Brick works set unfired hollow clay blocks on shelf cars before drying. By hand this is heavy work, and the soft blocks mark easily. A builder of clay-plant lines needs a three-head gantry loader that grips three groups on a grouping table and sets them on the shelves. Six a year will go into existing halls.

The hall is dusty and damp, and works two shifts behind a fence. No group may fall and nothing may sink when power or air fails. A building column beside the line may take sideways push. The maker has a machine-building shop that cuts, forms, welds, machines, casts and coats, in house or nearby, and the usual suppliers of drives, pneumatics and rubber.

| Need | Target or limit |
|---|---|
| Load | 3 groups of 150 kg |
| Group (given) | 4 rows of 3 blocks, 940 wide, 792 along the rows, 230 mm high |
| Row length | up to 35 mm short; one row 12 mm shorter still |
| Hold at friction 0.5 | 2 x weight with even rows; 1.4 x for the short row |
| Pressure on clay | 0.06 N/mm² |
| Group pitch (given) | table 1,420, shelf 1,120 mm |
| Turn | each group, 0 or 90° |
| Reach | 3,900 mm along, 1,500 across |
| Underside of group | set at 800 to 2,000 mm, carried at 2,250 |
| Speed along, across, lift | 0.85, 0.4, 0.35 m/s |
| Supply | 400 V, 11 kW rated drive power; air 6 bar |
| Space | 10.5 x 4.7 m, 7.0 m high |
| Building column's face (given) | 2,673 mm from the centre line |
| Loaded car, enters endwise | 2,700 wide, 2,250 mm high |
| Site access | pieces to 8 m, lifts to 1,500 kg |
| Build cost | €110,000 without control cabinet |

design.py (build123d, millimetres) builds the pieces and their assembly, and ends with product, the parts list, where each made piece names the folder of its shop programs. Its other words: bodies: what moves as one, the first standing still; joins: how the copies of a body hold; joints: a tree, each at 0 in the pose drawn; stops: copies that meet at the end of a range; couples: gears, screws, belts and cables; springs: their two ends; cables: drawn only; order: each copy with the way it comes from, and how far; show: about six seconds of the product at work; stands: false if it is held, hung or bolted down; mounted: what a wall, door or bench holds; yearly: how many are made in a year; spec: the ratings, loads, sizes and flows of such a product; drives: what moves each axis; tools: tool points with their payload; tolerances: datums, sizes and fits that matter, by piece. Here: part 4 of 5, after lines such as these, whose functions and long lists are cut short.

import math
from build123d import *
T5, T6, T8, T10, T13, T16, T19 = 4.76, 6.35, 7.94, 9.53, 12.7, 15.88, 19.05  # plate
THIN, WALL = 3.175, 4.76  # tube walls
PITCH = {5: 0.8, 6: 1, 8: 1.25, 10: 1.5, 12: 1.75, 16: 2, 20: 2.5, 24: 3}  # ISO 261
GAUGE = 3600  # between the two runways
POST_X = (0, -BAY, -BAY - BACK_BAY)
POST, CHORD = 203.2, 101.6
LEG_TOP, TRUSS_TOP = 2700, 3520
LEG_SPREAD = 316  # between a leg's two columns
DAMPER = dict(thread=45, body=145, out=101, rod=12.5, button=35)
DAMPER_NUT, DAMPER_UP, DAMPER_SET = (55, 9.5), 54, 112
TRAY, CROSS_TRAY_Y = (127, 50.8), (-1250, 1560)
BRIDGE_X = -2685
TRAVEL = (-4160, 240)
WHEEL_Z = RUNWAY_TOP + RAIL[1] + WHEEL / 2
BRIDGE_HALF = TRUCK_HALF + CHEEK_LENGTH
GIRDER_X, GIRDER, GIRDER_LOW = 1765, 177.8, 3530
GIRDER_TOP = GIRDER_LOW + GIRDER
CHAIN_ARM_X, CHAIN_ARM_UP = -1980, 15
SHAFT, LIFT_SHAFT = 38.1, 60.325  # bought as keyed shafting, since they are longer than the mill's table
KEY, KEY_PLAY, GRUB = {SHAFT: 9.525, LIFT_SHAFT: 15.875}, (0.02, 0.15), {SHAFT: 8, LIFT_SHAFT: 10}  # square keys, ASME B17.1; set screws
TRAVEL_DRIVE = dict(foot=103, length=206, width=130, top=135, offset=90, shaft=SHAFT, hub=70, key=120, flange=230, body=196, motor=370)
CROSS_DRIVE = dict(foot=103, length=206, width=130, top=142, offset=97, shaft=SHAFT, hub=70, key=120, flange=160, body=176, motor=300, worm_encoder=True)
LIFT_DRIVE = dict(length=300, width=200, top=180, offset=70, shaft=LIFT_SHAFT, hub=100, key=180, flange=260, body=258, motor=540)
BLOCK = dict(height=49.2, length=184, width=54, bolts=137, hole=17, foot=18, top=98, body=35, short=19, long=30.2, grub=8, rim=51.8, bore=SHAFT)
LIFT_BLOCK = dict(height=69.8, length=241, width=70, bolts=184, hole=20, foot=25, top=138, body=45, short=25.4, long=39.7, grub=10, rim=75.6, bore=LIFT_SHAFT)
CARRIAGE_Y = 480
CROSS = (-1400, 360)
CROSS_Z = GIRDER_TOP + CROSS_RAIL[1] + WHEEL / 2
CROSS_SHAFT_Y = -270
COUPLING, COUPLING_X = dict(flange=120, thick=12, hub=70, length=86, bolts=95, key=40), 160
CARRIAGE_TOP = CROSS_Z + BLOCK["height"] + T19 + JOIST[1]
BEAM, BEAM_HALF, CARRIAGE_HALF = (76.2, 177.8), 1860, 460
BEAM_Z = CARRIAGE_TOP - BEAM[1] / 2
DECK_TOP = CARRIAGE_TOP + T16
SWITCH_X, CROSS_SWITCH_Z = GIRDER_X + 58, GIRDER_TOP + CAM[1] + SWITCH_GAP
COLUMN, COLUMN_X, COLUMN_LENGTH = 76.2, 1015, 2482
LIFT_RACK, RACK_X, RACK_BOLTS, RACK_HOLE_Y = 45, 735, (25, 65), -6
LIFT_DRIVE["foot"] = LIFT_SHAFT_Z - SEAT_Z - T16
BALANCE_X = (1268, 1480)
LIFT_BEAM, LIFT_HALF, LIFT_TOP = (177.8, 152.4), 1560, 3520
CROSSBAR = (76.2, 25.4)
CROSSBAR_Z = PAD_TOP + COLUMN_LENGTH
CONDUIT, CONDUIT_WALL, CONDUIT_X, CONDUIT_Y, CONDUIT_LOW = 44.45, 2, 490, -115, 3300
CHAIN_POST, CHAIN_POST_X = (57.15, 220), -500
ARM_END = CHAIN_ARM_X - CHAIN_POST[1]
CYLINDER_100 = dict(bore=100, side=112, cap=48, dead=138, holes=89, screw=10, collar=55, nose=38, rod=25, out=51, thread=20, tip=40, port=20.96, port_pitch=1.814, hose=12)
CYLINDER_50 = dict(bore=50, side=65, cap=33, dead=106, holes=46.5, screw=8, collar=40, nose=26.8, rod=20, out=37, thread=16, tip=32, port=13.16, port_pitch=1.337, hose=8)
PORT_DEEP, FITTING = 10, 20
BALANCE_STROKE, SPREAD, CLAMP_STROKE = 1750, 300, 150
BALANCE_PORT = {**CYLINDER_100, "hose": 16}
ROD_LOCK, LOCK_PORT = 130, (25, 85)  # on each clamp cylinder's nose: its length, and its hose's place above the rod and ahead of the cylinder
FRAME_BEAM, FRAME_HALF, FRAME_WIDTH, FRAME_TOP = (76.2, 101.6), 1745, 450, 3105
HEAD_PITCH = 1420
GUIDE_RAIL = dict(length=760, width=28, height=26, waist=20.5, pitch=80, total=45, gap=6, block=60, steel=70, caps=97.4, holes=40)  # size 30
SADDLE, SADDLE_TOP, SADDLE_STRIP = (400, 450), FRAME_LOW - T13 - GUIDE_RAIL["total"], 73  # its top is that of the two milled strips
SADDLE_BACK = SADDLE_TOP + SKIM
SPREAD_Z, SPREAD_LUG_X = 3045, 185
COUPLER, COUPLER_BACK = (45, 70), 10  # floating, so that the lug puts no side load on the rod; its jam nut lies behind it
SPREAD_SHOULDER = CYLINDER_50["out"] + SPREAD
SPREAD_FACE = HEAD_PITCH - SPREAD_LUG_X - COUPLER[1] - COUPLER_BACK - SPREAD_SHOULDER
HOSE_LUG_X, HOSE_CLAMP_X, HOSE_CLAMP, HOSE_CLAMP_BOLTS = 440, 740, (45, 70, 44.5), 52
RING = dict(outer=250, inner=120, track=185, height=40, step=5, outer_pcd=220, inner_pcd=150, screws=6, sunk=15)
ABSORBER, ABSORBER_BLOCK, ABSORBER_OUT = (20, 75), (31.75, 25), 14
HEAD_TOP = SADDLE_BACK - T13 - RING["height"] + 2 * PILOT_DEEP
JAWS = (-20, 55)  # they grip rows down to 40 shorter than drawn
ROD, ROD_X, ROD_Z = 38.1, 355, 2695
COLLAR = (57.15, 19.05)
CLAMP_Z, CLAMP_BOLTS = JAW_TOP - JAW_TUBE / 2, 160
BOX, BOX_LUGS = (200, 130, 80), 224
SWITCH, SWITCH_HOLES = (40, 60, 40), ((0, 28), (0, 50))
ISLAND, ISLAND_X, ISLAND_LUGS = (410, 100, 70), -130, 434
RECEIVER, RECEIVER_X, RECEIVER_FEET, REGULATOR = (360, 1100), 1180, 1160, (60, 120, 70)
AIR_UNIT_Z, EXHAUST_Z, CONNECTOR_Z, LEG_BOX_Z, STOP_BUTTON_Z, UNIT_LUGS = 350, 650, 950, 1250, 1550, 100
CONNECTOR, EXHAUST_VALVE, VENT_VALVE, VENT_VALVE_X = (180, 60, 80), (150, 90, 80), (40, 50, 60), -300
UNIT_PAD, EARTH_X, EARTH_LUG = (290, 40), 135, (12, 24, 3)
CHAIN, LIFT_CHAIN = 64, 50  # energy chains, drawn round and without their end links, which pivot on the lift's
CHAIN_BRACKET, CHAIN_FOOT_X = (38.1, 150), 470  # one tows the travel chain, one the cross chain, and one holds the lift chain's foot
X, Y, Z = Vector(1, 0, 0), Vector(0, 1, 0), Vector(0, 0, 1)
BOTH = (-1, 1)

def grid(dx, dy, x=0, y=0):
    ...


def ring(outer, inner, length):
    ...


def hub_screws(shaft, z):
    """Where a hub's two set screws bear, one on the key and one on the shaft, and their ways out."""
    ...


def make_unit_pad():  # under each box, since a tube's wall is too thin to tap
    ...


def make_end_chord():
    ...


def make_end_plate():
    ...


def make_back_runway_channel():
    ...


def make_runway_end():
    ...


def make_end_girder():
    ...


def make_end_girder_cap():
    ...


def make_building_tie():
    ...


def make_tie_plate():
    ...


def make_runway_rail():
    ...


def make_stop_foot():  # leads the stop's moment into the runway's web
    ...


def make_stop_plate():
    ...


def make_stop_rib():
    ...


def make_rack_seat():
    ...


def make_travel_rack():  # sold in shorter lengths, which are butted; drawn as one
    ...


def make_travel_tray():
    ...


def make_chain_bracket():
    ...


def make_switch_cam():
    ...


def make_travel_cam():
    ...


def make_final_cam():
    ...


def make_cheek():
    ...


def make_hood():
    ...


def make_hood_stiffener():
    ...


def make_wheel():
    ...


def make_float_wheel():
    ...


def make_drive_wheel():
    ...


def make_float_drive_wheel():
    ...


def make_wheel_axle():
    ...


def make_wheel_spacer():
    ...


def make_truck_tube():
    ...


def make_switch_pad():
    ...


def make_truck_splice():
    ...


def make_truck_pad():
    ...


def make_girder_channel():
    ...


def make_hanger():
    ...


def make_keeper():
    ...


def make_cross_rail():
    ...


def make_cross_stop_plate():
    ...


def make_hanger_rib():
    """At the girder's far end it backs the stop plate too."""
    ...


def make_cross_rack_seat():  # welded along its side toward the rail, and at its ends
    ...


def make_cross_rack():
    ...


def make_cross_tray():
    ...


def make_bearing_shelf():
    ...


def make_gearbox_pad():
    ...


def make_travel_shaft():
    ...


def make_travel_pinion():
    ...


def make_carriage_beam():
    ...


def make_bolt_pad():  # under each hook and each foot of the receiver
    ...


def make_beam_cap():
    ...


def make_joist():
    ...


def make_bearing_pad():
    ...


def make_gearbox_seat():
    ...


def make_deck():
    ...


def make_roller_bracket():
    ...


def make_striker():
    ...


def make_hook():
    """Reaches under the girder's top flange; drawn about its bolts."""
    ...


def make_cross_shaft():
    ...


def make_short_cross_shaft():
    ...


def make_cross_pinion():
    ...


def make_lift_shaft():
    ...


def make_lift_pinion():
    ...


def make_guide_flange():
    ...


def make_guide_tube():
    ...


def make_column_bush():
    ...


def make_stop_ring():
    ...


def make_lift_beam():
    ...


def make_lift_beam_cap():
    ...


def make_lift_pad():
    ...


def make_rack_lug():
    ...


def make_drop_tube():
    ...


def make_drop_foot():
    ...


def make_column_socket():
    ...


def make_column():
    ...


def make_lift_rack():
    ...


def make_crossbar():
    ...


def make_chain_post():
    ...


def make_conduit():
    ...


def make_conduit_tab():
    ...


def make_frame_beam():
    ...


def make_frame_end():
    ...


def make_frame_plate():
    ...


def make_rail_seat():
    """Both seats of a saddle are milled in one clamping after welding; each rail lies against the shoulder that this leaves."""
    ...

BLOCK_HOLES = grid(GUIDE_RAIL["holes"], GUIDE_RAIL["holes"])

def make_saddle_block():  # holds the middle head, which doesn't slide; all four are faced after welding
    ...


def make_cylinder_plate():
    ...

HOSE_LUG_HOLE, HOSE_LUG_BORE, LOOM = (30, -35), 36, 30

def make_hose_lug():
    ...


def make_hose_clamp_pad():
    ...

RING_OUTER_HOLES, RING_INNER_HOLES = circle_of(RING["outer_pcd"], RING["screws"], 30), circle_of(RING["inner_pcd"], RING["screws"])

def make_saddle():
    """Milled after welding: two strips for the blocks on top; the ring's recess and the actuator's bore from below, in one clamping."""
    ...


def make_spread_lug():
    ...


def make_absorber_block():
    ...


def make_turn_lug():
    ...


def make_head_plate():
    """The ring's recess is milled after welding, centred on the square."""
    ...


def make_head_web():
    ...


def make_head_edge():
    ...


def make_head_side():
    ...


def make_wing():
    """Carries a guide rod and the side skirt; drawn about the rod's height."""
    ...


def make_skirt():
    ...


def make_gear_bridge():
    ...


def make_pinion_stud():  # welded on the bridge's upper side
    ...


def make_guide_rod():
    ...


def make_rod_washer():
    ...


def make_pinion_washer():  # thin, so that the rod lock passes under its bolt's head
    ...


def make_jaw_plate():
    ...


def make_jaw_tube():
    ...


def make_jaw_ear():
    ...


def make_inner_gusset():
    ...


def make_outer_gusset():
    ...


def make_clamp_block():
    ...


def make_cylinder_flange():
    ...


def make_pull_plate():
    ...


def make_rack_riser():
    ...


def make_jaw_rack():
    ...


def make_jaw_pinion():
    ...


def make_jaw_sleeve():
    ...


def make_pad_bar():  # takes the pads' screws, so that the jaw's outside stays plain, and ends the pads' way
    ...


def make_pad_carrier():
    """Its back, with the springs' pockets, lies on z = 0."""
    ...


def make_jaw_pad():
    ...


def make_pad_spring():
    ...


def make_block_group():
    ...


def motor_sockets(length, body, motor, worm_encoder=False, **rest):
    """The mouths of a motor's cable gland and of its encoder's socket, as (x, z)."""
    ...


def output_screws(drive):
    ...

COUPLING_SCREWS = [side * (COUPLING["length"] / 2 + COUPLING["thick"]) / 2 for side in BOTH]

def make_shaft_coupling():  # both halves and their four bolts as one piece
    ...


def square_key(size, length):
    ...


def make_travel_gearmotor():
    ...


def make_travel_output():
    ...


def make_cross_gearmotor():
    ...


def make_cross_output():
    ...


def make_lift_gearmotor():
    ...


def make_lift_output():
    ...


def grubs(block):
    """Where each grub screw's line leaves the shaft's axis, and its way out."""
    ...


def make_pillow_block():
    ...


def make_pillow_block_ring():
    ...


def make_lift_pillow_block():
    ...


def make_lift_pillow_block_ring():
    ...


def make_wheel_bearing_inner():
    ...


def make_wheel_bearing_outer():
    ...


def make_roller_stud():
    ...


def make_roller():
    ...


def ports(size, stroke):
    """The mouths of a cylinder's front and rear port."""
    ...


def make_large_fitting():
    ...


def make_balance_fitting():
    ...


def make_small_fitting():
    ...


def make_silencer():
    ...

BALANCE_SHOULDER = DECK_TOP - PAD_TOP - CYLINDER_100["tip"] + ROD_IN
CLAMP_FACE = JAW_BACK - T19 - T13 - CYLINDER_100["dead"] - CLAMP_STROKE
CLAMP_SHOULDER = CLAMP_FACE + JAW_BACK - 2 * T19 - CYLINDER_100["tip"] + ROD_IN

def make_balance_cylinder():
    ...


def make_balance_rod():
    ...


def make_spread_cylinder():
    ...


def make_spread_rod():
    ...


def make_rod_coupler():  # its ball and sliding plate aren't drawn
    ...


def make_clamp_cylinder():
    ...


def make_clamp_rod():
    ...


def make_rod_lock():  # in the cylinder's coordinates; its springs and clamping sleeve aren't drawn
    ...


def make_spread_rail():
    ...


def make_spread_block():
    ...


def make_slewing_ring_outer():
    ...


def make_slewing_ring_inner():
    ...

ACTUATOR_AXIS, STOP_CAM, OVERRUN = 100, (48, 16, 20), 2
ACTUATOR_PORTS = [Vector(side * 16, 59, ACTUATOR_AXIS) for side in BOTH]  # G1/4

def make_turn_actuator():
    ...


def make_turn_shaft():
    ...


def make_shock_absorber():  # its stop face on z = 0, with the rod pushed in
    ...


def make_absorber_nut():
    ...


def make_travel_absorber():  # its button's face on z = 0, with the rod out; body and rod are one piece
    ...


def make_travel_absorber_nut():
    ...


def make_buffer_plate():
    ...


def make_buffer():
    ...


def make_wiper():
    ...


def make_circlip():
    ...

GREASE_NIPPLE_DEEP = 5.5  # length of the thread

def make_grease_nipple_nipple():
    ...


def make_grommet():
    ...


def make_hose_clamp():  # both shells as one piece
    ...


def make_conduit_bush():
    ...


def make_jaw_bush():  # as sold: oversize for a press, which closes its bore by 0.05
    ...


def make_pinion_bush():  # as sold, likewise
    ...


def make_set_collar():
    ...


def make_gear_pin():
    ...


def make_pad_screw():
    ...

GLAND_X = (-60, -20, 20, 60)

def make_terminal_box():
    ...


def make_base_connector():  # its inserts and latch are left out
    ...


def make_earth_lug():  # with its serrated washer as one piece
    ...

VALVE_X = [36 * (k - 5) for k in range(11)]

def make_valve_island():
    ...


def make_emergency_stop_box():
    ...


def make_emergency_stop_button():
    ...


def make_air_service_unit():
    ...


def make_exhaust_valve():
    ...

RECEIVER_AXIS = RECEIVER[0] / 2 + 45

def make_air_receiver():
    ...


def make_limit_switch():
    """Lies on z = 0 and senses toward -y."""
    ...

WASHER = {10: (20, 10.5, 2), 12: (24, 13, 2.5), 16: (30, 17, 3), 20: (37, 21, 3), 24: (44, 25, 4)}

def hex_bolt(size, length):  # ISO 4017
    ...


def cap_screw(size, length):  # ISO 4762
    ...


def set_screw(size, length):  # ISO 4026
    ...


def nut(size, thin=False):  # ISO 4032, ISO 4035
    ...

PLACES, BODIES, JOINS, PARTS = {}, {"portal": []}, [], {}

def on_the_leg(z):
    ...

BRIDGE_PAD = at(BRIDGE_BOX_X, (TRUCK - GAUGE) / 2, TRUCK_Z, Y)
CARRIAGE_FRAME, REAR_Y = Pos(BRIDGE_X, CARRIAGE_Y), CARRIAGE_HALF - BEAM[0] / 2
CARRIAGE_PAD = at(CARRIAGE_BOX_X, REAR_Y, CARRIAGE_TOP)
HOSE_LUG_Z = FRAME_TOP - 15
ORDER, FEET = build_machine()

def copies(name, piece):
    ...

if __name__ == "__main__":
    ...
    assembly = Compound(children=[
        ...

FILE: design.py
        *copies("Back runway channel", make_back_runway_channel()),  # Back runway channel
        *copies("Runway end", make_runway_end()),  # Runway end
        *copies("Rack seat", make_rack_seat()),  # Rack seat
        *copies("Stop foot", make_stop_foot()),  # Stop foot
        *copies("Stop plate", make_stop_plate()),  # Stop plate
        *copies("Stop rib", make_stop_rib()),  # Stop rib
        *copies("Building tie", make_building_tie()),  # Building tie
        *copies("Tie plate", make_tie_plate()),  # Tie plate
        *copies("End plate", make_end_plate()),  # End plate
        *copies("End chord", make_end_chord()),  # End chord
        *copies("End girder", make_end_girder()),  # End girder
        *copies("End girder cap", make_end_girder_cap()),  # End girder cap
        *copies("Runway rail", make_runway_rail()),  # Runway rail
        *copies("Travel tray", make_travel_tray()),  # Travel tray
        *copies("Travel cam", make_travel_cam()),  # Travel cam
        *copies("Travel final cam", make_final_cam()),  # Travel final cam
        *copies("Travel rack", make_travel_rack()),  # Travel rack
        *copies("Travel absorber", make_travel_absorber()),  # Travel absorber
        *copies("Travel absorber nut", make_travel_absorber_nut()),  # Travel absorber nut
        *copies("Buffer plate", make_buffer_plate()),  # Buffer plate
        *copies("Buffer", make_buffer()),  # Buffer
        *copies("Terminal box", make_terminal_box()),  # Terminal box
        *copies("Earth lug", make_earth_lug()),  # Earth lug
        *copies("Base connector", make_base_connector()),  # Base connector
        *copies("Air service unit", make_air_service_unit()),  # Air service unit
        *copies("Exhaust valve", make_exhaust_valve()),  # Exhaust valve
        *copies("Emergency stop box", make_emergency_stop_box()),  # Emergency stop box
        *copies("Emergency stop button", make_emergency_stop_button()),  # Emergency stop button
        *copies("Girder channel", make_girder_channel()),  # Girder channel
        *copies("Cross rail", make_cross_rail()),  # Cross rail
        *copies("Cross rack seat", make_cross_rack_seat()),  # Cross rack seat
        *copies("Cross rack", make_cross_rack()),  # Cross rack
        *copies("Cross stop plate", make_cross_stop_plate()),  # Cross stop plate
        *copies("Cross stop rib", make_stop_rib()),  # Cross stop rib
        *copies("Cross tray", make_cross_tray()),  # Cross tray
        *copies("Hanger", make_hanger()),  # Hanger
        *copies("Hanger rib", make_hanger_rib()),  # Hanger rib
        *copies("Bearing shelf", make_bearing_shelf()),  # Bearing shelf
        *copies("Gearbox pad", make_gearbox_pad()),  # Gearbox pad
        *copies("Cross cam", make_switch_cam()),  # Cross cam
        *copies("Cross final cam", make_final_cam()),  # Cross final cam
        *copies("Truck splice", make_truck_splice()),  # Truck splice
        *copies("Truck tube", make_truck_tube()),  # Truck tube
        *copies("Cheek", make_cheek()),  # Cheek
        *copies("Hood", make_hood()),  # Hood
        *copies("Hood stiffener", make_hood_stiffener()),  # Hood stiffener
        *copies("Chain arm", make_chain_post()),  # Chain arm
        *copies("Chain bracket", make_chain_bracket()),  # Chain bracket
        *copies("Switch pad", make_switch_pad()),  # Switch pad
        *copies("Box pad", make_unit_pad()),  # Box pad
        *copies("Truck pad", make_truck_pad()),  # Truck pad
        *copies("Wheel", make_wheel()),  # Wheel
        *copies("Wheel bearing inner", make_wheel_bearing_inner()),  # Wheel bearing inner
        *copies("Wheel bearing outer", make_wheel_bearing_outer()),  # Wheel bearing outer
        *copies("Wheel spacer", make_wheel_spacer()),  # Wheel spacer
        *copies("Wheel axle", make_wheel_axle()),  # Wheel axle
        *copies("Float wheel", make_float_wheel()),  # Float wheel
        *copies("Travel shaft", make_travel_shaft()),  # Travel shaft
        *copies("Travel gearmotor", make_travel_gearmotor()),  # Travel gearmotor
        *copies("Travel output", make_travel_output()),  # Travel output
        *copies("Pillow block", make_pillow_block()),  # Pillow block
        *copies("Pillow block ring", make_pillow_block_ring()),  # Pillow block ring
        *copies("Travel pinion", make_travel_pinion()),  # Travel pinion
        *copies("Limit switch", make_limit_switch()),  # Limit switch
        *copies("Final switch", make_limit_switch()),  # Final switch
        *copies("Keeper", make_keeper()),  # Keeper
        *copies("Carriage beam", make_carriage_beam()),  # Carriage beam
        *copies("Joist", make_joist()),  # Joist
        *copies("Gearbox seat", make_gearbox_seat()),  # Gearbox seat
        *copies("Bolt pad", make_bolt_pad()),  # Bolt pad
        *copies("Beam cap", make_beam_cap()),  # Beam cap
        *copies("Bearing pad", make_bearing_pad()),  # Bearing pad
        *copies("Deck", make_deck()),  # Deck
        *copies("Roller bracket", make_roller_bracket()),  # Roller bracket
        *copies("Striker", make_striker()),  # Striker
        *copies("Guide flange", make_guide_flange()),  # Guide flange
        *copies("Guide tube", make_guide_tube()),  # Guide tube
        *copies("Column bush", make_column_bush()),  # Column bush
        *copies("Circlip", make_circlip()),  # Circlip
        *copies("Wiper", make_wiper()),  # Wiper
        *copies("Grease nipple", make_grease_nipple_nipple()),  # Grease nipple
        *copies("Stop ring", make_stop_ring()),  # Stop ring
        *copies("Cross shaft", make_cross_shaft()),  # Cross shaft

        *copies("Short cross shaft", make_short_cross_shaft()),  # Short cross shaft
        *copies("Shaft coupling", make_shaft_coupling()),  # Shaft coupling
        *copies("Cross pinion", make_cross_pinion()),  # Cross pinion
        *copies("Cross gearmotor", make_cross_gearmotor()),  # Cross gearmotor
        *copies("Cross output", make_cross_output()),  # Cross output
        *copies("Float drive wheel", make_float_drive_wheel()),  # Float drive wheel
        *copies("Drive wheel", make_drive_wheel()),  # Drive wheel
        *copies("Lift shaft", make_lift_shaft()),  # Lift shaft
        *copies("Lift gearmotor", make_lift_gearmotor()),  # Lift gearmotor
        *copies("Lift output", make_lift_output()),  # Lift output
        *copies("Lift pillow block", make_lift_pillow_block()),  # Lift pillow block
        *copies("Lift pillow block ring", make_lift_pillow_block_ring()),  # Lift pillow block ring
        *copies("Lift pinion", make_lift_pinion()),  # Lift pinion
        *copies("Air receiver", make_air_receiver()),  # Air receiver
        *copies("Hook", make_hook()),  # Hook
        *copies("Lift beam", make_lift_beam()),  # Lift beam
        *copies("Lift beam cap", make_lift_beam_cap()),  # Lift beam cap
        *copies("Lift pad", make_lift_pad()),  # Lift pad
        *copies("Rack lug", make_rack_lug()),  # Rack lug
        *copies("Drop tube", make_drop_tube()),  # Drop tube
        *copies("Drop foot", make_drop_foot()),  # Drop foot
        *copies("Column socket", make_column_socket()),  # Column socket
        *copies("Valve island", make_valve_island()),  # Valve island
        *copies("Column", make_column()),  # Column
        *copies("Lift rack", make_lift_rack()),  # Lift rack
        *copies("Roller stud", make_roller_stud()),  # Roller stud
        *copies("Roller", make_roller()),  # Roller
        *copies("Balance cylinder", make_balance_cylinder()),  # Balance cylinder
        *copies("Balance rod", make_balance_rod()),  # Balance rod
        *copies("Balance fitting", make_balance_fitting()),  # Balance fitting
        *copies("Silencer", make_silencer()),  # Silencer
        *copies("Crossbar", make_crossbar()),  # Crossbar
        *copies("Chain post", make_chain_post()),  # Chain post
        *copies("Conduit", make_conduit()),  # Conduit
        *copies("Conduit tab", make_conduit_tab()),  # Conduit tab
        *copies("Lift cam", make_switch_cam()),  # Lift cam
        *copies("Lift final cam", make_final_cam()),  # Lift final cam
        *copies("Conduit bush", make_conduit_bush()),  # Conduit bush
        *copies("Frame beam", make_frame_beam()),  # Frame beam
        *copies("Frame end", make_frame_end()),  # Frame end
        *copies("Cylinder plate", make_cylinder_plate()),  # Cylinder plate
        *copies("Frame plate", make_frame_plate()),  # Frame plate
        *copies("Hose lug", make_hose_lug()),  # Hose lug
        *copies("Hose clamp pad", make_hose_clamp_pad()),  # Hose clamp pad
        *copies("Hose clamp", make_hose_clamp()),  # Hose clamp
        *copies("Rail seat", make_rail_seat()),  # Rail seat
        *copies("Saddle block", make_saddle_block()),  # Saddle block
        *copies("Grommet", make_grommet()),  # Grommet
        *copies("Spread rail", make_spread_rail()),  # Spread rail
        *copies("Spread block", make_spread_block()),  # Spread block
        *copies("Spread cylinder", make_spread_cylinder()),  # Spread cylinder
        *copies("Spread rod", make_spread_rod()),  # Spread rod
        *copies("Rod coupler", make_rod_coupler()),  # Rod coupler
        *copies("Small fitting", make_small_fitting()),  # Small fitting
        *copies("Saddle", make_saddle()),  # Saddle
        *copies("Spread lug", make_spread_lug()),  # Spread lug
        *copies("Absorber block", make_absorber_block()),  # Absorber block
        *copies("Shock absorber", make_shock_absorber()),  # Shock absorber
        *copies("Absorber nut", make_absorber_nut()),  # Absorber nut
        *copies("Head plate", make_head_plate()),  # Head plate
        *copies("Head web", make_head_web()),  # Head web
        *copies("Gear bridge", make_gear_bridge()),  # Gear bridge
        *copies("Pinion stud", make_pinion_stud()),  # Pinion stud
        *copies("Turn lug", make_turn_lug()),  # Turn lug
        *copies("Head edge", make_head_edge()),  # Head edge
        *copies("Head side", make_head_side()),  # Head side
        *copies("Wing", make_wing()),  # Wing
        *copies("Skirt", make_skirt()),  # Skirt
        *copies("Slewing ring outer", make_slewing_ring_outer()),  # Slewing ring outer
        *copies("Slewing ring inner", make_slewing_ring_inner()),  # Slewing ring inner
        *copies("Guide rod", make_guide_rod()),  # Guide rod
        *copies("Set collar", make_set_collar()),  # Set collar
        *copies("Jaw plate", make_jaw_plate()),  # Jaw plate
        *copies("Jaw tube", make_jaw_tube()),  # Jaw tube
        *copies("Clamp block", make_clamp_block()),  # Clamp block
        *copies("Rack riser", make_rack_riser()),  # Rack riser
        *copies("Jaw ear", make_jaw_ear()),  # Jaw ear
        *copies("Inner gusset", make_inner_gusset()),  # Inner gusset
        *copies("Outer gusset", make_outer_gusset()),  # Outer gusset
        *copies("Pad bar", make_pad_bar()),  # Pad bar
        *copies("Pad spring", make_pad_spring()),  # Pad spring
        *copies("Pad carrier", make_pad_carrier()),  # Pad carrier
        *copies("Jaw pad", make_jaw_pad()),  # Jaw pad
        *copies("Pad screw, thread lock", make_pad_screw()),  # Pad screw, thread lock
        *copies("Jaw sleeve", make_jaw_sleeve()),  # Jaw sleeve
        *copies("Jaw bush", make_jaw_bush()),  # Jaw bush
        *copies("Jaw rack", make_jaw_rack()),  # Jaw rack
        *copies("Rod washer", make_rod_washer()),  # Rod washer
        *copies("Pinion washer", make_pinion_washer()),  # Pinion washer
        *copies("Jaw pinion", make_jaw_pinion()),  # Jaw pinion
        *copies("Pinion bush", make_pinion_bush()),  # Pinion bush
        *copies("Gear pin, thread lock", make_gear_pin()),  # Gear pin, thread lock
        *copies("Clamp cylinder", make_clamp_cylinder()),  # Clamp cylinder
        *copies("Clamp rod", make_clamp_rod()),  # Clamp rod
        *copies("Rod lock", make_rod_lock()),  # Rod lock
        *copies("Cylinder flange", make_cylinder_flange()),  # Cylinder flange
        *copies("Pull plate", make_pull_plate()),  # Pull plate
        *copies("Large fitting", make_large_fitting()),  # Large fitting
        *copies("Turn actuator", make_turn_actuator()),  # Turn actuator
        *copies("Turn shaft", make_turn_shaft()),  # Turn shaft
        *copies("Block group", make_block_group()),  # Block group
        *copies("Cap screw M10x16, thread lock", cap_screw(10, 16)),  # Cap screw M10x16, thread lock
        *copies("Cap screw M10x25, thread lock", cap_screw(10, 25)),  # Cap screw M10x25, thread lock
        *copies("Cap screw M10x30, thread lock", cap_screw(10, 30)),  # Cap screw M10x30, thread lock
        *copies("Cap screw M5x50, thread lock", cap_screw(5, 50)),  # Cap screw M5x50, thread lock
        *copies("Cap screw M6x12, thread lock", cap_screw(6, 12)),  # Cap screw M6x12, thread lock
        *copies("Cap screw M6x16, thread lock", cap_screw(6, 16)),  # Cap screw M6x16, thread lock
        *copies("Cap screw M6x50, thread lock", cap_screw(6, 50)),  # Cap screw M6x50, thread lock
        *copies("Cap screw M8x20, thread lock", cap_screw(8, 20)),  # Cap screw M8x20, thread lock
        *copies("Cap screw M8x25, thread lock", cap_screw(8, 25)),  # Cap screw M8x25, thread lock
        *copies("Cap screw M8x35, thread lock", cap_screw(8, 35)),  # Cap screw M8x35, thread lock
        *copies("Cap screw M8x40, thread lock", cap_screw(8, 40)),  # Cap screw M8x40, thread lock
        *copies("Hex bolt M10x20, thread lock", hex_bolt(10, 20)),  # Hex bolt M10x20, thread lock
        *copies("Hex bolt M10x25, thread lock", hex_bolt(10, 25)),  # Hex bolt M10x25, thread lock
        *copies("Hex bolt M10x50, thread lock", hex_bolt(10, 50)),  # Hex bolt M10x50, thread lock
        *copies("Hex bolt M12x25, thread lock", hex_bolt(12, 25)),  # Hex bolt M12x25, thread lock
        *copies("Hex bolt M12x30, thread lock", hex_bolt(12, 30)),  # Hex bolt M12x30, thread lock
        *copies("Hex bolt M12x35, thread lock", hex_bolt(12, 35)),  # Hex bolt M12x35, thread lock
        *copies("Hex bolt M12x40, thread lock", hex_bolt(12, 40)),  # Hex bolt M12x40, thread lock
        *copies("Hex bolt M12x60, thread lock", hex_bolt(12, 60)),  # Hex bolt M12x60, thread lock
        *copies("Hex bolt M16x130, thread lock", hex_bolt(16, 130)),  # Hex bolt M16x130, thread lock
        *copies("Hex bolt M16x240", hex_bolt(16, 240)),  # Hex bolt M16x240
        *copies("Hex bolt M16x30, thread lock", hex_bolt(16, 30)),  # Hex bolt M16x30, thread lock
        *copies("Hex bolt M16x35, thread lock", hex_bolt(16, 35)),  # Hex bolt M16x35, thread lock
        *copies("Hex bolt M16x40", hex_bolt(16, 40)),  # Hex bolt M16x40
        *copies("Hex bolt M16x45, thread lock", hex_bolt(16, 45)),  # Hex bolt M16x45, thread lock
        *copies("Hex bolt M16x50, thread lock", hex_bolt(16, 50)),  # Hex bolt M16x50, thread lock
        *copies("Hex bolt M20x55, thread lock", hex_bolt(20, 55)),  # Hex bolt M20x55, thread lock
        *copies("Hex nut M16", nut(16)),  # Hex nut M16
        *copies("Hex nut M16x1.5, thread lock", nut(16)),  # Hex nut M16x1.5, thread lock
        *copies("Hex nut M24, thread lock", nut(24)),  # Hex nut M24, thread lock
        *copies("Key 9.525x40", square_key(9.525, 40)),  # Key 9.525x40
        *copies("Key 9.525x70", square_key(9.525, 70)),  # Key 9.525x70
        *copies("Key 9.525x120", square_key(9.525, 120)),  # Key 9.525x120
        *copies("Key 15.875x90", square_key(15.875, 90)),  # Key 15.875x90
        *copies("Key 15.875x180", square_key(15.875, 180)),  # Key 15.875x180
        *copies("Set screw M10x10, thread lock", set_screw(10, 10)),  # Set screw M10x10, thread lock
        *copies("Set screw M8x8, thread lock", set_screw(8, 8)),  # Set screw M8x8, thread lock
        *copies("Thin nut M16x1.5", nut(16, thin=True)),  # Thin nut M16x1.5
        *copies("Thin nut M20x1.5", nut(20, thin=True)),  # Thin nut M20x1.5
        *copies("Washer M10", ring(*WASHER[10])),  # Washer M10
        *copies("Washer M12", ring(*WASHER[12])),  # Washer M12
        *copies("Washer M16", ring(*WASHER[16])),  # Washer M16
        *copies("Washer M20", ring(*WASHER[20])),  # Washer M20
        *copies("Washer M24", ring(*WASHER[24])),  # Washer M24
    ])


# ================================================================ product
GREEN, ORANGE, BLUE, GREY = "#62b064 paint", "#f59a0b paint", "#32509e paint", "#9aa0b0 paint"


def made(finish, *names, material="mild steel S235", folder=None):
    return {name: {"folder": folder or name.lower().replace(" ", "_"), "material": material, "finish": finish} for name in names}


MADE = {
    **made(GREEN, "Base plate", "Post sleeve", "Backing plate", "Leg column", "Unit pad", "Leg batten", "Leg cap", "Leg plate", "Middle post", "End post", "Chord",
           "Back chord", "End chord", "Diagonal", "Back diagonal", "Splice plate", "End plate", "Runway channel", "Back runway channel", "Runway end", "End girder",
           "End girder cap", "Building tie", "Tie plate", "Stop foot", "Stop plate", "Stop rib", "Rack seat", "Travel tray", "Travel cam"),
    **made(ORANGE, "Cheek", "Hood", "Jaw sleeve", "Truck tube", "Switch pad", "Truck splice", "Truck pad", "Girder channel", "Hanger", "Keeper", "Bearing shelf",
           "Gearbox pad", "Carriage beam", "Bolt pad", "Beam cap", "Joist", "Bearing pad", "Gearbox seat", "Deck", "Roller bracket", "Striker", "Hook",
           "Guide flange", "Guide tube", "Lift beam", "Lift beam cap", "Lift pad", "Rack lug", "Drop tube", "Drop foot", "Column socket", "Crossbar", "Frame beam",
           "Frame end", "Frame plate", "Rail seat", "Saddle block", "Cylinder plate", "Hose lug", "Saddle", "Spread lug", "Absorber block", "Turn lug",
           "Head plate", "Head web", "Head edge", "Head side", "Wing", "Skirt", "Gear bridge", "Jaw plate", "Jaw tube", "Jaw ear", "Inner gusset", "Outer gusset",
           "Clamp block", "Rack riser", "Pad bar", "Hanger rib", "Hood stiffener", "Cross stop plate", "Cross rack seat", "Hose clamp pad", "Chain bracket"),
    **made(GREY, "Cross tray", "Chain post", "Conduit", "Conduit tab"),
    **made("zinc steel", "Cylinder flange", "Pull plate", "Rod washer", "Pinion washer", "Wheel spacer"),
    **made(ORANGE, "Chain arm", folder="chain_post"),
    **made(ORANGE, "Cross stop rib", folder="stop_rib"),
    **made(ORANGE, "Cross cam", folder="switch_cam"),
    **made(ORANGE, "Box pad", folder="unit_pad"),
    **made(GREY, "Lift cam", folder="switch_cam"),
    **made(GREEN, "Travel final cam", folder="final_cam"),
    **made(ORANGE, "Cross final cam", folder="final_cam"),
    **made(GREY, "Lift final cam", folder="final_cam"),
    **made("bare steel", "Pinion stud"),
    **made("bare steel", "Runway rail", "Cross rail", material="structural steel S355"),
    **made("blackened steel", "Wheel", "Float wheel", "Float drive wheel", "Drive wheel", "Travel pinion", "Cross pinion", "Lift pinion", "Jaw pinion", material="alloy steel 42CrMo4"),
    **made(ORANGE, "Wheel axle", material="steel C45"),
    **made("bronze", "Column bush", material="phosphor bronze"),
    **made("anodised aluminium", "Pad carrier", material="aluminium 6061-T6"),
    **made("blackened steel", "Pad spring", material="spring steel"),
    **made("chrome", "Column", "Guide rod", material="hardened shaft steel"),
    **made("black rubber", "Stop ring", material="rubber NR"),
    **made("grey rubber", "Jaw pad", material="rubber NR"),
}


def thread(size, start, end, male=False, pitch=None):
    return {"male": male, "d": size, "pitch": pitch or PITCH[size], "from": list(start), "to": list(end)}


def bought(name, material, finish, kg, threads=None):
    return {"bought": name, "material": material, "finish": finish, "grams": 1000 * kg, **({"threads": threads} if threads else {})}


def port_threads(size, mouths):
    return [thread(size["port"], mouth, mouth - PORT_DEEP * Y, pitch=size["port_pitch"]) for mouth in mouths]


def cylinder_threads(size, stroke):
    back = -size["dead"] - stroke
    screws = [thread(size["screw"], (x, y, z), (x, y, z + deep)) for x, y in grid(size["holes"], size["holes"]) for z, deep in ((0, -16), (back, 16))]
    return screws + port_threads(size, ports(size, stroke))


def fitting_thread(size):
    return [thread(size["port"], (0, 0, 0), (0, 0, 2 - PORT_DEEP), True, size["port_pitch"])]


def grub_threads(block):
    return [thread(block["grub"], centre + way * block["rim"] / 2, centre + way * block["bore"] / 2) for centre, way in grubs(block)]


def hub_threads(shaft, hub, *heights):
    return [thread(GRUB[shaft], z * Z + way * hub / 2, tip) for z in heights for tip, way in hub_screws(shaft, z)]


def output_threads(drive):
    return hub_threads(drive["shaft"], drive["hub"], output_screws(drive))


def rod_thread(size, shoulder):
    return [thread(size["thread"], (0, 0, shoulder), (0, 0, shoulder + size["tip"]), True, 1.5)]


PAYLOAD = 150  # kg a head
TRAVEL_MOTOR = "worm gear motor 97 N m at 190 rpm, 2.2 kW 400 V, keyed hollow shaft, absolute encoder, spring brake 240 N m at the output"
CROSS_MOTOR = "worm gear motor 148 N m at 57 rpm, 1.1 kW 400 V, keyed hollow shaft, absolute encoder on the second worm shaft end, spring brake 400 N m at the output"
LIFT_MOTOR = "helical bevel gear motor 1455 N m at 47 rpm, 7.5 kW 400 V, keyed hollow shaft, absolute encoder, spring brake 3100 N m at the output"
BALANCER = "ISO 15552 air cylinder 100 x 1750, extended rod, 4418 N at 6 bar"
SPREADER = "ISO 15552 air cylinder 50 x 300, adjustable end cushions, two reed switches, 1178 N at 6 bar"
CLAMPER = "ISO 15552 air cylinder 100 x 150, extended rod, pilot check valves with hand release, two reed switches, 4418 N at 6 bar"
TURNER = "rack and pinion rotary air actuator, 90 degrees, 160 N m at 6 bar, with stop cam and position switch box"
SMALL_UNIT, LARGE_UNIT = "pillow block UCP208-24, shaft 38.1, with grub screws", "pillow block UCP212-38, shaft 60.325, with grub screws"
PROFILE_RAIL = "profile rail and carriage 30, standard, 760 long, 38.7 kN"
SLEWING_RING = "four-point slewing ring bearing 120 x 250 x 40, sealed, centring diameters, static 135 kN"
KEYED_SHAFT = "keyed shafting {:g} h7, ground, keyseat {:g} from end to end, cut to length"
CELL_BUFFER = "cellular polyurethane crane buffer 70 x 70, 250 J, stud M12"
STOP_STATION = "emergency stop button, 2 NC, in a die-cast surface box with fixing lugs"
BOUGHT = {
    "Travel gearmotor": bought(TRAVEL_MOTOR, "aluminium", BLUE, 44),
    "Travel output": bought(TRAVEL_MOTOR, "steel", "blackened steel", 3, output_threads(TRAVEL_DRIVE)),
    "Cross gearmotor": bought(CROSS_MOTOR, "aluminium", BLUE, 31),
    "Cross output": bought(CROSS_MOTOR, "steel", "blackened steel", 3, output_threads(CROSS_DRIVE)),
    "Lift gearmotor": bought(LIFT_MOTOR, "cast iron", BLUE, 135),
    "Lift output": bought(LIFT_MOTOR, "steel", "blackened steel", 7, output_threads(LIFT_DRIVE)),
    "Travel shaft": bought(KEYED_SHAFT.format(SHAFT, KEY[SHAFT]) + " 3369", "steel C45", "bright steel", 28.8),
    "Cross shaft": bought(KEYED_SHAFT.format(SHAFT, KEY[SHAFT]) + " 2024", "steel C45", "bright steel", 17.3),
    "Short cross shaft": bought(KEYED_SHAFT.format(SHAFT, KEY[SHAFT]) + " 1704", "steel C45", "bright steel", 14.6),
    "Lift shaft": bought(KEYED_SHAFT.format(LIFT_SHAFT, KEY[LIFT_SHAFT]) + " 1605", "steel C45", "bright steel", 34.3),
    "Shaft coupling": bought("rigid flange coupling 120, bored and keyed for 38.1, 600 N m, with fitted bolts", "steel", "blackened steel", 3.2, hub_threads(SHAFT, COUPLING["hub"], *COUPLING_SCREWS)),
    "Travel rack": bought("gear rack module 4, 40 x 40, induction hardened", "steel C45", "blackened steel", 51.4),
    "Cross rack": bought("gear rack module 2.5, 25 x 25, induction hardened", "steel C45", "blackened steel", 8.2),
    "Lift rack": bought("gear rack module 5, 45 x 45, induction hardened", "steel C45", "blackened steel", 34, [thread(16, (0, RACK_HOLE_Y, COLUMN_LENGTH), (0, RACK_HOLE_Y, COLUMN_LENGTH - 30))]),
    "Jaw rack": bought("gear rack module 2.5, 25 x 25", "steel C45", "bright steel", 2.3),
    "Pillow block": bought(SMALL_UNIT, "cast iron", "dark grey paint", 1.7),
    "Pillow block ring": bought(SMALL_UNIT, "bearing steel 100Cr6", "bright steel", 0.35, grub_threads(BLOCK)),
    "Lift pillow block": bought(LARGE_UNIT, "cast iron", "dark grey paint", 4),
    "Lift pillow block ring": bought(LARGE_UNIT, "bearing steel 100Cr6", "bright steel", 0.8, grub_threads(LIFT_BLOCK)),
    "Wheel bearing inner": bought("ball bearing 6207-2RS, 35 x 72 x 17", "bearing steel 100Cr6", "bright steel", 0.11),
    "Wheel bearing outer": bought("ball bearing 6207-2RS, 35 x 72 x 17", "bearing steel 100Cr6", "bright steel", 0.18),
    "Roller stud": bought("track roller bearing KR52", "bearing steel 100Cr6", "bright steel", 0.25, [thread(20, (0, 0, 19.5), (0, 0, 40), True, 1.5)]),
    "Roller": bought("track roller bearing KR52", "bearing steel 100Cr6", "bright steel", 0.22),
    "Balance cylinder": bought(BALANCER, "aluminium", "anodised aluminium", 14, cylinder_threads(CYLINDER_100, BALANCE_STROKE)),
    "Balance rod": bought(BALANCER, "steel C45", "chrome", 9.5, rod_thread(CYLINDER_100, BALANCE_SHOULDER)),
    "Spread cylinder": bought(SPREADER, "aluminium", "anodised aluminium", 1.9, cylinder_threads(CYLINDER_50, SPREAD)),
    "Spread rod": bought(SPREADER, "steel C45", "chrome", 1.3, rod_thread(CYLINDER_50, SPREAD_SHOULDER)),
    "Rod coupler": bought("self-aligning rod coupler M16x1.5, 2 mm and 4 degrees of float", "steel", "zinc steel", 0.7,
                          [thread(CYLINDER_50["thread"], (0, 0, 0), (0, 0, CYLINDER_50["tip"]), pitch=1.5), *rod_thread(CYLINDER_50, COUPLER[1])]),
    "Clamp cylinder": bought(CLAMPER, "aluminium", "anodised aluminium", 3.8, cylinder_threads(CYLINDER_100, CLAMP_STROKE)),
    "Clamp rod": bought(CLAMPER, "steel C45", "chrome", 2.7, rod_thread(CYLINDER_100, CLAMP_SHOULDER)),
    "Rod lock": bought("spring-applied rod lock for an ISO 15552 cylinder 100 with 25 rod, holds 5000 N both ways, opened by 4 bar, with push-in fitting for 6 mm hose", "aluminium", "anodised aluminium", 4),
    "Large fitting": bought("push-in hose fitting G1/2 for 12 mm hose, with meter-out throttle and seal", "brass", "nickel", 0.1, fitting_thread(CYLINDER_100)),
    "Balance fitting": bought("push-in hose fitting G1/2 for 16 mm hose, with seal", "brass", "nickel", 0.06, fitting_thread(BALANCE_PORT)),
    "Small fitting": bought("push-in hose fitting G1/4 for 8 mm hose, with meter-out throttle and seal", "brass", "nickel", 0.04, fitting_thread(CYLINDER_50)),
    "Silencer": bought("sintered silencer G1/2", "sintered bronze", "bronze", 0.05, fitting_thread(CYLINDER_100)),
    "Grommet": bought("rubber grommet for a 36 hole in 6 mm plate, bore 30", "rubber", "black rubber", 0.01),
    "Hose clamp": bought("pipe clamp DIN 3015 for 30 mm, two shells", "PP", "#6f7c9e plastic", 0.06),
    "Conduit bush": bought("conduit end bush (cable grommet) for 44.45 x 2 tube", "LDPE", "black plastic", 0.005),
    "Spread rail": bought(PROFILE_RAIL, "bearing steel 100Cr6", "ground steel", 3.4),
    "Spread block": bought(PROFILE_RAIL, "bearing steel 100Cr6", "ground steel", 0.9, [thread(8, (x, y, GUIDE_RAIL["total"]), (x, y, GUIDE_RAIL["total"] - 10)) for x, y in BLOCK_HOLES]),
    "Slewing ring outer": bought(SLEWING_RING, "alloy steel 42CrMo4", "blackened steel", 5.7, [thread(10, (x, y, RING["height"]), (x, y, RING["height"] - 22)) for x, y in RING_OUTER_HOLES]),
    "Slewing ring inner": bought(SLEWING_RING, "alloy steel 42CrMo4", "blackened steel", 4.2),
    "Turn actuator": bought(TURNER, "aluminium", ORANGE, 7, port_threads(CYLINDER_50, ACTUATOR_PORTS)),
    "Turn shaft": bought(TURNER, "steel", "bright steel", 2),
    "Shock absorber": bought("industrial shock absorber M20x1.5, stroke 12.5, 41 J a stroke, with fixed stop", "steel", "blackened steel", 0.15,
                             [thread(ABSORBER[0], (0, 0, -4), (0, 0, -ABSORBER[1]), True, 1.5)]),
    "Absorber nut": bought("lock nut M20x1.5 for shock absorbers, 24 across flats", "steel", "blackened steel", 0.01, [thread(ABSORBER[0], (0, 0, 0), (0, 0, 6), pitch=1.5)]),
    "Travel absorber": bought("industrial shock absorber M45x1.5, stroke 74, 1130 J a stroke, with fixed stop", "steel", "blackened steel", 1.6,
                              [thread(DAMPER["thread"], (0, 0, -DAMPER["out"]), (0, 0, -DAMPER["out"] - DAMPER["body"]), True, 1.5)]),
    "Travel absorber nut": bought("lock nut M45x1.5 for shock absorbers, 55 across flats", "steel", "blackened steel", 0.075, [thread(DAMPER["thread"], (0, 0, 0), (0, 0, DAMPER_NUT[1]), pitch=1.5)]),
    "Buffer plate": bought(CELL_BUFFER, "steel", "zinc steel", 0.1, [thread(12, (0, 0, 0), (0, 0, -12), True)]),
    "Buffer": bought(CELL_BUFFER, "polyurethane foam", "black rubber", 0.14),
    "Wiper": bought("rod wiper seal 76.2 x 101.6 x 8, NBR in a steel case", "rubber NBR", "black rubber", 0.05),
    "Circlip": bought("bore circlip DIN 472 100 x 3, groove 103.5 x 3.15", "spring steel", "blackened steel", 0.0434),
    "Grease nipple": bought("grease nipple M8x1, DIN 71412 A, straight", "zinc steel", "zinc steel", 0.0044, [thread(8, (0, 0, -GREASE_NIPPLE_DEEP), (0, 0, 0), True, 1)]),
    "Jaw bush": bought("sintered bronze bush 38.1 x 44.45 x 38.1", "sintered bronze", "bronze", 0.11),
    "Pinion bush": bought("sintered bronze bush 30 x 38 x 30", "sintered bronze", "bronze", 0.0846),
    "Set collar": bought("set collar 38.1 x 57.15 x 19.05", "steel", "zinc steel", 0.22, [thread(10, (COLLAR[0] / 2, 0, COLLAR[1] / 2), (ROD / 2, 0, COLLAR[1] / 2))]),
    "Gear pin, thread lock": bought("shoulder screw 16 x 30, M12, ISO 7379, 12.9", "alloy steel", "blackened steel", 0.09, [thread(12, (0, 0, 0), (0, 0, -18), True)]),
    "Pad screw, thread lock": bought("shoulder screw 10 x 20, M8, ISO 7379, 12.9", "alloy steel", "blackened steel", 0.0266, [thread(8, (0, 0, 0), (0, 0, -13), True)]),
    "Terminal box": bought("terminal box 200 x 130 x 80, IP65, with terminals and cable glands", "aluminium", "light grey paint", 1.8),
    "Base connector": bought("heavy-duty supply connector, keyed socket for 400 V 40 A power and 24 V signals, IP65, in a surface housing with cable glands", "aluminium", "light grey paint", 0.9),
    "Earth lug": bought("ring terminal M6 for 6 mm2 earth wire, with serrated washer", "copper", "tin", 0.006),
    "Valve island": bought("valve island 24 V, eight 5/3 solenoid valves G1/4 (five closed and three vented in the middle) and three 3/2 ones that vent at rest, separate valve supply, fieldbus, pressure and sensor inputs", "aluminium", "grey paint", 4),
    "Emergency stop box": bought(STOP_STATION, "aluminium", "yellow paint", 0.35),
    "Emergency stop button": bought(STOP_STATION, "PC", "red plastic", 0.03),
    "Air service unit": bought("filter regulator G1/2 with gauge and dump valve, 6 bar", "aluminium", "grey paint", 0.9),
    "Exhaust valve": bought("safety exhaust and soft-start solenoid valve G1/2, 24 V, two monitored channels, with pressure switch and silencer", "aluminium", "grey paint", 2),
    "Air receiver": bought("air receiver 100 l, 11 bar, with safety valve, drain, normally open 24 V vent valve, four outlets, and a topping-up regulator with check valve and through port", "steel", "grey paint", 35),
    "Limit switch": bought("inductive limit switch 40 x 40 x 60, 24 V, M12 plug", "PBT-GF30", "yellow plastic", 0.15),
    "Final switch": bought("inductive safety limit switch 40 x 40 x 60, 24 V, two monitored outputs, M12 plug", "PBT-GF30", "yellow plastic", 0.2),
    "Block group": {**bought("twelve green hollow clay blocks, the load", "clay", "#8f8c96 paint", PAYLOAD), "prop": True},
}
MADE["Lift pad"]["threads"] = [thread(20, (x, 0, T19), (x, 0, 0), pitch=1.5) for x in BALANCE_X]
MADE["Pull plate"]["threads"] = [thread(20, (0, 0, T19), (0, 0, 0), pitch=1.5)]
MADE["Absorber block"]["threads"] = [thread(ABSORBER[0], (0, 0, 0), (0, 0, ABSORBER_BLOCK[1]), pitch=1.5)]
STANDARDS = {"Hex bolt": "ISO4017", "Cap screw": "ISO4762", "Set screw": "ISO4026", "Hex nut": "ISO4032", "Thin nut": "ISO4035", "Washer": "ISO7089"}
FASTENERS = {name: {"bought": f"{STANDARDS[kind]} {size}"} for name in PLACES for kind, _, size in [name.partition(",")[0].rpartition(" ")] if kind in STANDARDS}
KEYS = {name: {"bought": f"square parallel key ASME B17.1, {name[4:]}", "material": "steel C45", "finish": "bright steel"} for name in PLACES if name.startswith("Key ")}
PIECES = {**MADE, **BOUGHT, **FASTENERS, **KEYS}


# ================================================================ cables and hoses
POWER, MOTOR, SIGNAL, ENCODER, SENSOR, EARTH, AIR, HOSE, SMALL_HOSE, LOCK_HOSE = 22, 16, 12, 8, 6, 5, 16, 12, 8, 6  # diameters


def lead(body, diameter, *corners):
    """A run along straight lines on one body, with bends of three and a half diameters."""
    shift = Vector() if body == "portal" else Vector(BRIDGE_X, 0 if body == "bridge" else CARRIAGE_Y)
    points = [Vector(corner) + shift for corner in corners]
    ways = [(b - a).normalized() for a, b in zip(points, points[1:])]
    marks = [(points[0], ways[0])]
    for corner, before, after in zip(points[1:], ways, ways[1:]):
        back = 3.5 * diameter * math.tan(math.radians(before.get_angle(after)) / 2)
        marks += [(corner - before * back, before), (corner + after * back, after)]
    return [[body, [round(v, 1) for v in point], [round(v, 3) + 0 for v in way]] for point, way in marks + [(points[-1], ways[-1])]]


def cable(diameter, *runs, finish="black rubber"):
    """Each run is a body and its corners; from one run to the next the cable hangs free."""
    return {"d": diameter, "finish": finish, "through": [mark for body, *corners in runs for mark in lead(body, diameter, *corners)]}


def in_loom(loom, shift, diameter, onward, *runs):
    """A hose or lead that lies in a loom, so far off its middle, and goes on from the loom's end through the onward corners."""
    marks = [[body, [round(v, 1) for v in Vector(point) + shift - shift.Z * Z * (k == 0)], way] for k, (body, point, way) in enumerate(loom["through"])]
    body, end, _ = marks.pop()
    rest = cable(diameter, (body, Vector(end) - CARRIAGE_FRAME.position, *onward), *runs)
    return {**rest, "through": marks + rest["through"]}


def earth_lead(body, pad):
    corners = [(EARTH_X, EARTH_LUG[1], 4.5), (EARTH_X, 50, 4.5), (BOX[0] / 2, 50, 20)]
    return cable(EARTH, (body, *[(pad * Pos(x, y, T10 + z)).position for x, y, z in corners]), finish="#b4c81e plastic")


def gland(box, along, k, way, out):
    """From the mouth of a terminal box's k-th gland on one side, straight out."""
    mouth = box + along * GLAND_X[k] + way * (BOX[1] / 2 + 20)
    return [mouth, mouth + way * out]


LEG_X, LEG_FACE = POST_X[1] - LEG_SPREAD / 2, -(GAUGE + POST) / 2
LEG_BOX, BRIDGE_BOX, CARRIAGE_BOX = ((pad * Pos(0, 0, T10 + BOX[2] / 2)).position for pad in (on_the_leg(LEG_BOX_Z), BRIDGE_PAD, CARRIAGE_PAD))
RECEIVER_Z, RECEIVER_END = CARRIAGE_TOP + T16 + RECEIVER_AXIS, RECEIVER_X - RECEIVER[1] / 2 - REGULATOR[0]
TRAY_Y, TRAY_Z = LEG_FACE - TRAY[0] / 2, TRUSS_TOP + THIN + CHAIN / 2
ARM_Z = WHEEL_Z + CHAIN_ARM_UP + (T13 + CHAIN) / 2
CROSS_TRAY_X, CROSS_TRAY_Z = -GIRDER_X - (GIRDER + TRAY[0]) / 2, GIRDER_LOW + THIN + CHAIN / 2
# A chain is fixed under the middle of its moving end's way; its bend moves half as far as that end.
TRAY_FIXED, CROSS_TRAY_FIXED = BRIDGE_X + ARM_END + sum(TRAVEL) / 2, CARRIAGE_Y + REAR_Y + 200 + sum(CROSS) / 2
TRAY_RUN, CROSS_TRAY_RUN = TRAY_FIXED - TRAVEL[1] / 2, CROSS_TRAY_FIXED - CROSS[0] / 2
CHAIN_FOOT, CHAIN_KNEE, CHAIN_FALLS = Vector(CHAIN_FOOT_X, REAR_Y, CARRIAGE_TOP + 120), Vector(330, 150, 5210), Vector(24, 5, -44)
CHAIN_HEAD, CHAIN_LEAVES = Vector(CHAIN_POST_X, (T13 + LIFT_CHAIN) / 2, CROSSBAR_Z + CHAIN_POST[1] - 20), Vector(40, 8, 0)
ISLAND_Y, ISLAND_Z = -LIFT_BEAM[0] / 2 - 20, LIFT_TOP - LIFT_BEAM[1] / 2
SWITCH_BOX_Z = SADDLE_BACK + ACTUATOR_AXIS + 130
LOOM_Z = SWITCH_BOX_Z + 45 + LOOM / 2


def travel_chain(side, start, end):
    """Up the leg, through the travel chain side mm off its middle, and round the end of the near truck."""
    y, x, inner = TRAY_Y + side, -BRIDGE_HALF - 50 + side, BRIDGE_BOX.Y + 50 + side
    return [("portal", *start, (start[-1].X, y, 1650), (POST_X[1], y, 1900), (POST_X[1], y, TRAY_Z), (TRAY_RUN, y, TRAY_Z)),
            ("bridge", (ARM_END, TRAY_Y + side, ARM_Z), (x, TRAY_Y + side, ARM_Z), (x, inner, ARM_Z), *end)]


def cross_chain(side, start, end):
    """Through the cross chain, and up over the outer joist to the line of the first corner on the carriage."""
    x, (_, y, z) = CROSS_TRAY_X + side, end[0]
    return [("bridge", *start, (x, CROSS_TRAY_Y[0] - 40, CROSS_TRAY_Z), (x, CROSS_TRAY_RUN, CROSS_TRAY_Z)),
            ("carriage", (x, REAR_Y + 200, BEAM_Z), (x, y + 60, BEAM_Z), (x, y, z), *end)]


def lift_chain(side, start, up):
    """Through the lift chain, along the crossbar and down the conduit to the valve island."""
    shift, top, y = side * Y, CROSSBAR_Z + CROSSBAR[1] + 10, CONDUIT_Y + side
    return [("carriage", *start, CHAIN_FOOT + shift - 90 * Z, CHAIN_FOOT + shift), ("carriage", CHAIN_KNEE + shift + CHAIN_FALLS, CHAIN_KNEE + shift),
            ("lift", CHAIN_HEAD + shift + CHAIN_LEAVES, CHAIN_HEAD + shift - 2.6 * CHAIN_LEAVES, (CHAIN_POST_X - 100, side - 26, top), (CONDUIT_X - 220, side - 26, top),
             (CONDUIT_X - 130, y, top + 62), (CONDUIT_X, y, top + 62), (CONDUIT_X, y, CONDUIT_LOW - 65), (290, y, CONDUIT_LOW - 65), (150, ISLAND_Y, ISLAND_Z + up),
             (ISLAND_X + ISLAND[0] / 2, ISLAND_Y, ISLAND_Z + up))]


def trunk(diameter, side, k, finish):
    """From the leg's box to the bridge's, and from there to the carriage's."""
    into = gland(BRIDGE_BOX, X, k, -Z, 90)[::-1]
    down = into[0].X - 170
    out = gland(BRIDGE_BOX, X, 3 - k, -Z, 150)
    under = [(out[1].X, -1530 + side, GIRDER_LOW - 45), (CROSS_TRAY_X + side, -1530 + side, GIRDER_LOW - 45)]
    last = gland(CARRIAGE_BOX, X, k, -Y, 85 + side)[::-1]
    return [cable(diameter, *travel_chain(side, gland(LEG_BOX, Z, 3 - k, -X, 90 - side), [(down, BRIDGE_BOX.Y + 50 + side, ARM_Z), (down, into[0].Y, into[0].Z), *into]), finish=finish),
            cable(diameter, *cross_chain(side, out + under, last), finish=finish)]


def feed(diameter, k, out, finish):
    """From the base connector to the leg's terminal box."""
    start, end = Vector(LEG_X + CONNECTOR[1] / 2 + 20, LEG_BOX.Y, CONNECTOR_Z + GLAND_X[2 - k]), gland(LEG_BOX, Z, k, X, out)[::-1]
    return cable(diameter, ("portal", start, (end[0].X, start.Y, start.Z), *end), finish=finish)


def motor_cables(body, frame, drive, *runs):
    """Power with brake, and encoder; each ends square in its gland or socket."""
    stand_offs = (62, drive["body"] / 2 + 45)
    ends = [[(frame * Pos(x, drive["offset"], z + out)).position for out in (stand_off, 0)] for (x, z), stand_off in zip(motor_sockets(**drive), stand_offs)]
    return [cable(size, (body, *run, *end), finish=finish) for size, finish, run, end in zip((MOTOR, ENCODER), ("black rubber", "green plastic"), runs, ends)]


def along_the_bridge(k, rise):
    start, x, z = gland(BRIDGE_BOX, X, k, Z, 60 + rise), GIRDER_X + GIRDER / 2 + 35, GIRDER_TOP - 25 + rise
    return [*start, (x + 40, BRIDGE_BOX.Y, start[1].Z), (x + 40, -1450, z), (x, -1200, z), (x, 220, z)]


def behind_the_carriage(k, drop, x):
    start, y = gland(CARRIAGE_BOX, X, k, Y, 65), CARRIAGE_HALF + 12
    return [*start, (-750, start[1].Y, CARRIAGE_TOP - drop), (-550, y, CARRIAGE_TOP - drop), (x, y, CARRIAGE_TOP - drop)]


def under_the_carriage(k, y, x, beside):
    """Over the joists, and down so far beside the cross shaft: ahead of it to the motor, behind it to the encoder."""
    start, top, down = gland(CARRIAGE_BOX, X, k, -Y, 70), CARRIAGE_TOP + 9, CROSS_SHAFT_Y + beside
    return [*start, (-500, start[1].Y, start[1].Z), (-400, y, top), (x, y, top), (x, down, top), (x, down, CROSS_Z - 90)]


def cross_switch_lead(k, start):
    """Along the front beam and round its end, to the switch on that side's striker."""
    x, y, z = k * (BEAM_HALF + 25), -REAR_Y - 10, CROSS_SWITCH_Z + 40
    return cable(SENSOR, ("carriage", *start, (start[-1][0], -REAR_Y, SWITCH_LEAD), (x, -REAR_Y, SWITCH_LEAD), (x, y, z), (k * (SWITCH_X + SWITCH[0] / 2), y, z)))


def to_the_top(drop, x):
    """From the carriage's box along its back, and up to the level of its top."""
    return [*behind_the_carriage(0, drop, x), (x, CARRIAGE_HALF + 12, SWITCH_LEAD)]


def balance_hose(x, k):
    """From the receiver to the rod side of a balance cylinder."""
    radius, z = RECEIVER[0] / 2, DECK_TOP + CYLINDER_100["cap"] / 2
    port, lane, low = (x, CYLINDER_100["side"] / 2 + FITTING, z), 258 + 18 * k, CARRIAGE_TOP + AIR / 2 + 1
    if x > 0:
        return cable(AIR, ("carriage", (x, REAR_Y - radius, RECEIVER_Z), (x, 170, RECEIVER_Z), (x, 170, z), port), finish="blue plastic")
    outlet = Vector(RECEIVER_X - RECEIVER[1] / 2, REAR_Y - 40 + 30 * k, RECEIVER_Z - 60)
    return cable(AIR, ("carriage", outlet, outlet - 80 * X, (420, lane, low), (x + 200, lane, low), (x, lane, z), port), finish="blue plastic")


def from_island(*valves):
    return Vector(ISLAND_X + sum(VALVE_X[k] for k in valves) / len(valves), ISLAND_Y, ISLAND_Z - ISLAND[1] / 2)

def spread_hoses(k):
    """From one valve to both ports of a spread cylinder, and the lead of its reed switches."""
    front, rear, side = CYLINDER_50["cap"] / 2, CYLINDER_50["dead"] + SPREAD - CYLINDER_50["cap"] / 2, CYLINDER_50["side"] / 2
    hoses = []
    for j, (size, back, out) in enumerate(((SMALL_HOSE, rear, side + FITTING), (SENSOR, (front + rear) / 2, side - 1.5), (SMALL_HOSE, front, side + FITTING))):
        start, end = from_island(3 if k < 0 else 4) + 9 * (j - 1) * X, k * (SPREAD_FACE - back)
        hoses.append(cable(size, ("lift", start, start - 120 * Z, (k * 330, -110, 3240), (k * 330, -110, SPREAD_Z + 10 * j), (end, -110, SPREAD_Z), (end, -out, SPREAD_Z))))
    return hoses


def head_hoses(name, k):
    """A loom from three valves to the top of the switch box; from it two hoses to the turn actuator, a lead to the box, and three hoses round the ring to the clamp cylinder and its rod lock."""
    x, carrier = k * HEAD_PITCH, name + " saddle" if k else "lift"
    start = from_island(*{-1: (0, 1, 2), 1: (5, 6, 7), 0: (8, 9, 10)}[k])
    if k:
        y, z, end = -FRAME_WIDTH / 2 - HOSE_LUG_HOLE[0], HOSE_LUG_Z + HOSE_LUG_HOLE[1], x - k * 30
        loom = cable(LOOM, ("lift", start, start - 130 * Z, (k * (HOSE_LUG_X - 130), y - 10, z + 120), (k * (HOSE_LUG_X - 70), y, z), (k * 800, y, z)),
                     (carrier, (end, y, SWITCH_BOX_Z - 55), (end, y, LOOM_Z), (end, 0, LOOM_Z)))
    else:
        end = start.X
        loom = cable(LOOM, ("lift", start, (end, start.Y, LOOM_Z), (end, 0, LOOM_Z)))
    hoses = [loom, in_loom(loom, 10 * Z, SENSOR, [(end, 85, LOOM_Z + 10), (end, 85, SWITCH_BOX_Z), (end, 50, SWITCH_BOX_Z)])]
    for j, mouth in zip(BOTH, ACTUATOR_PORTS):
        port = mouth + (x, FITTING, SADDLE_BACK)
        hoses.append(in_loom(loom, Vector(5 * j, -5 * j, -8), SMALL_HOSE, [(end + 5 * j, 115, LOOM_Z - 8), (port.X, 115, port.Z), port]))
    front_port, rear_port = CLAMP_FACE + CYLINDER_100["cap"] / 2, CLAMP_FACE + CYLINDER_100["dead"] + CLAMP_STROKE - CYLINDER_100["cap"] / 2
    lock_y, lock_z = CLAMP_FACE - LOCK_PORT[1], CLAMP_Z + LOCK_PORT[0]
    for j, port, out in ((0, front_port, FITTING), (1, rear_port, FITTING), (1.6, front_port + 45, FITTING), (2, (front_port + rear_port) / 2, -1.5)):
        left, right, front, top, rear = x - 120 + 30 * j, x + 160 - 35 * j, -415 + 30 * j, 2800 + 35 * j, FRAME_WIDTH / 2 + 12 + 16 * j
        down = [(x - 230, rear, SADDLE_TOP + 40), (x - 230, rear, SADDLE_TOP)]
        runs = [(name + " head", (x - 20 * j, 320, HEAD_TOP), (x - 20 * j, 320, top), (left, 0, top), (left, front, top), (left, front, top - 95), (right, front, top - 95), (right, front, top),
                 (right, port + JAWS[1] / 2, top), (right, port + JAWS[1] / 2, top - 60)),
                (name + " rear jaw", (right, port, CLAMP_Z + 60), (right, port, CLAMP_Z), (x + CYLINDER_100["side"] / 2 + out, port, CLAMP_Z))]
        if j == 1.6:  # the rod lock's hose comes down behind the gear bridge, and runs forward above the clamp's front hose
            shift = Vector(8, -8, 9)
            runs[1] = (name + " rear jaw", (right, port, CLAMP_Z + 60), (right, port, lock_z), (right, lock_y, lock_z), (x + CYLINDER_100["side"] / 2 + out, lock_y, lock_z))
            hoses.append(in_loom(loom, shift, LOCK_HOSE, [(end + shift.X, rear, LOOM_Z + shift.Z), *down], *runs))
        elif j < 2:
            shift = Vector(6, 6) * (1 - 2 * j)
            hoses.append(in_loom(loom, shift, HOSE, [(end + shift.X, rear, LOOM_Z), *down], *runs))
        else:  # the reed switches' lead goes on from the switch box
            hoses.append(cable(SENSOR, (carrier, (x - 55, 50, SWITCH_BOX_Z), (x - 55, rear, SWITCH_BOX_Z), *down), *runs))
    return hoses


AIR_IN, SWITCH_LEAD = Vector(LEG_X - EXHAUST_VALVE[1] / 2, LEG_BOX.Y, EXHAUST_Z), CARRIAGE_TOP + SENSOR
AIR_SIDE, VENT_PLUG = LEG_X + EXHAUST_VALVE[1] / 2, Vector(RECEIVER_X + VENT_VALVE_X, REAR_Y + RECEIVER[0] / 2 + 25, RECEIVER_Z - VENT_VALVE[2] / 2)
CABLES = [
    cable(CHAIN, ("portal", (TRAY_FIXED, TRAY_Y, TRAY_Z), (TRAY_RUN, TRAY_Y, TRAY_Z)), ("bridge", (ARM_END, TRAY_Y, ARM_Z), (ARM_END + 40, TRAY_Y, ARM_Z)), finish="black plastic"),
    cable(CHAIN, ("bridge", (CROSS_TRAY_X, CROSS_TRAY_FIXED, CROSS_TRAY_Z), (CROSS_TRAY_X, CROSS_TRAY_RUN, CROSS_TRAY_Z)),
          ("carriage", (CROSS_TRAY_X, REAR_Y + 200, BEAM_Z), (CROSS_TRAY_X, REAR_Y - 30, BEAM_Z)), finish="black plastic"),
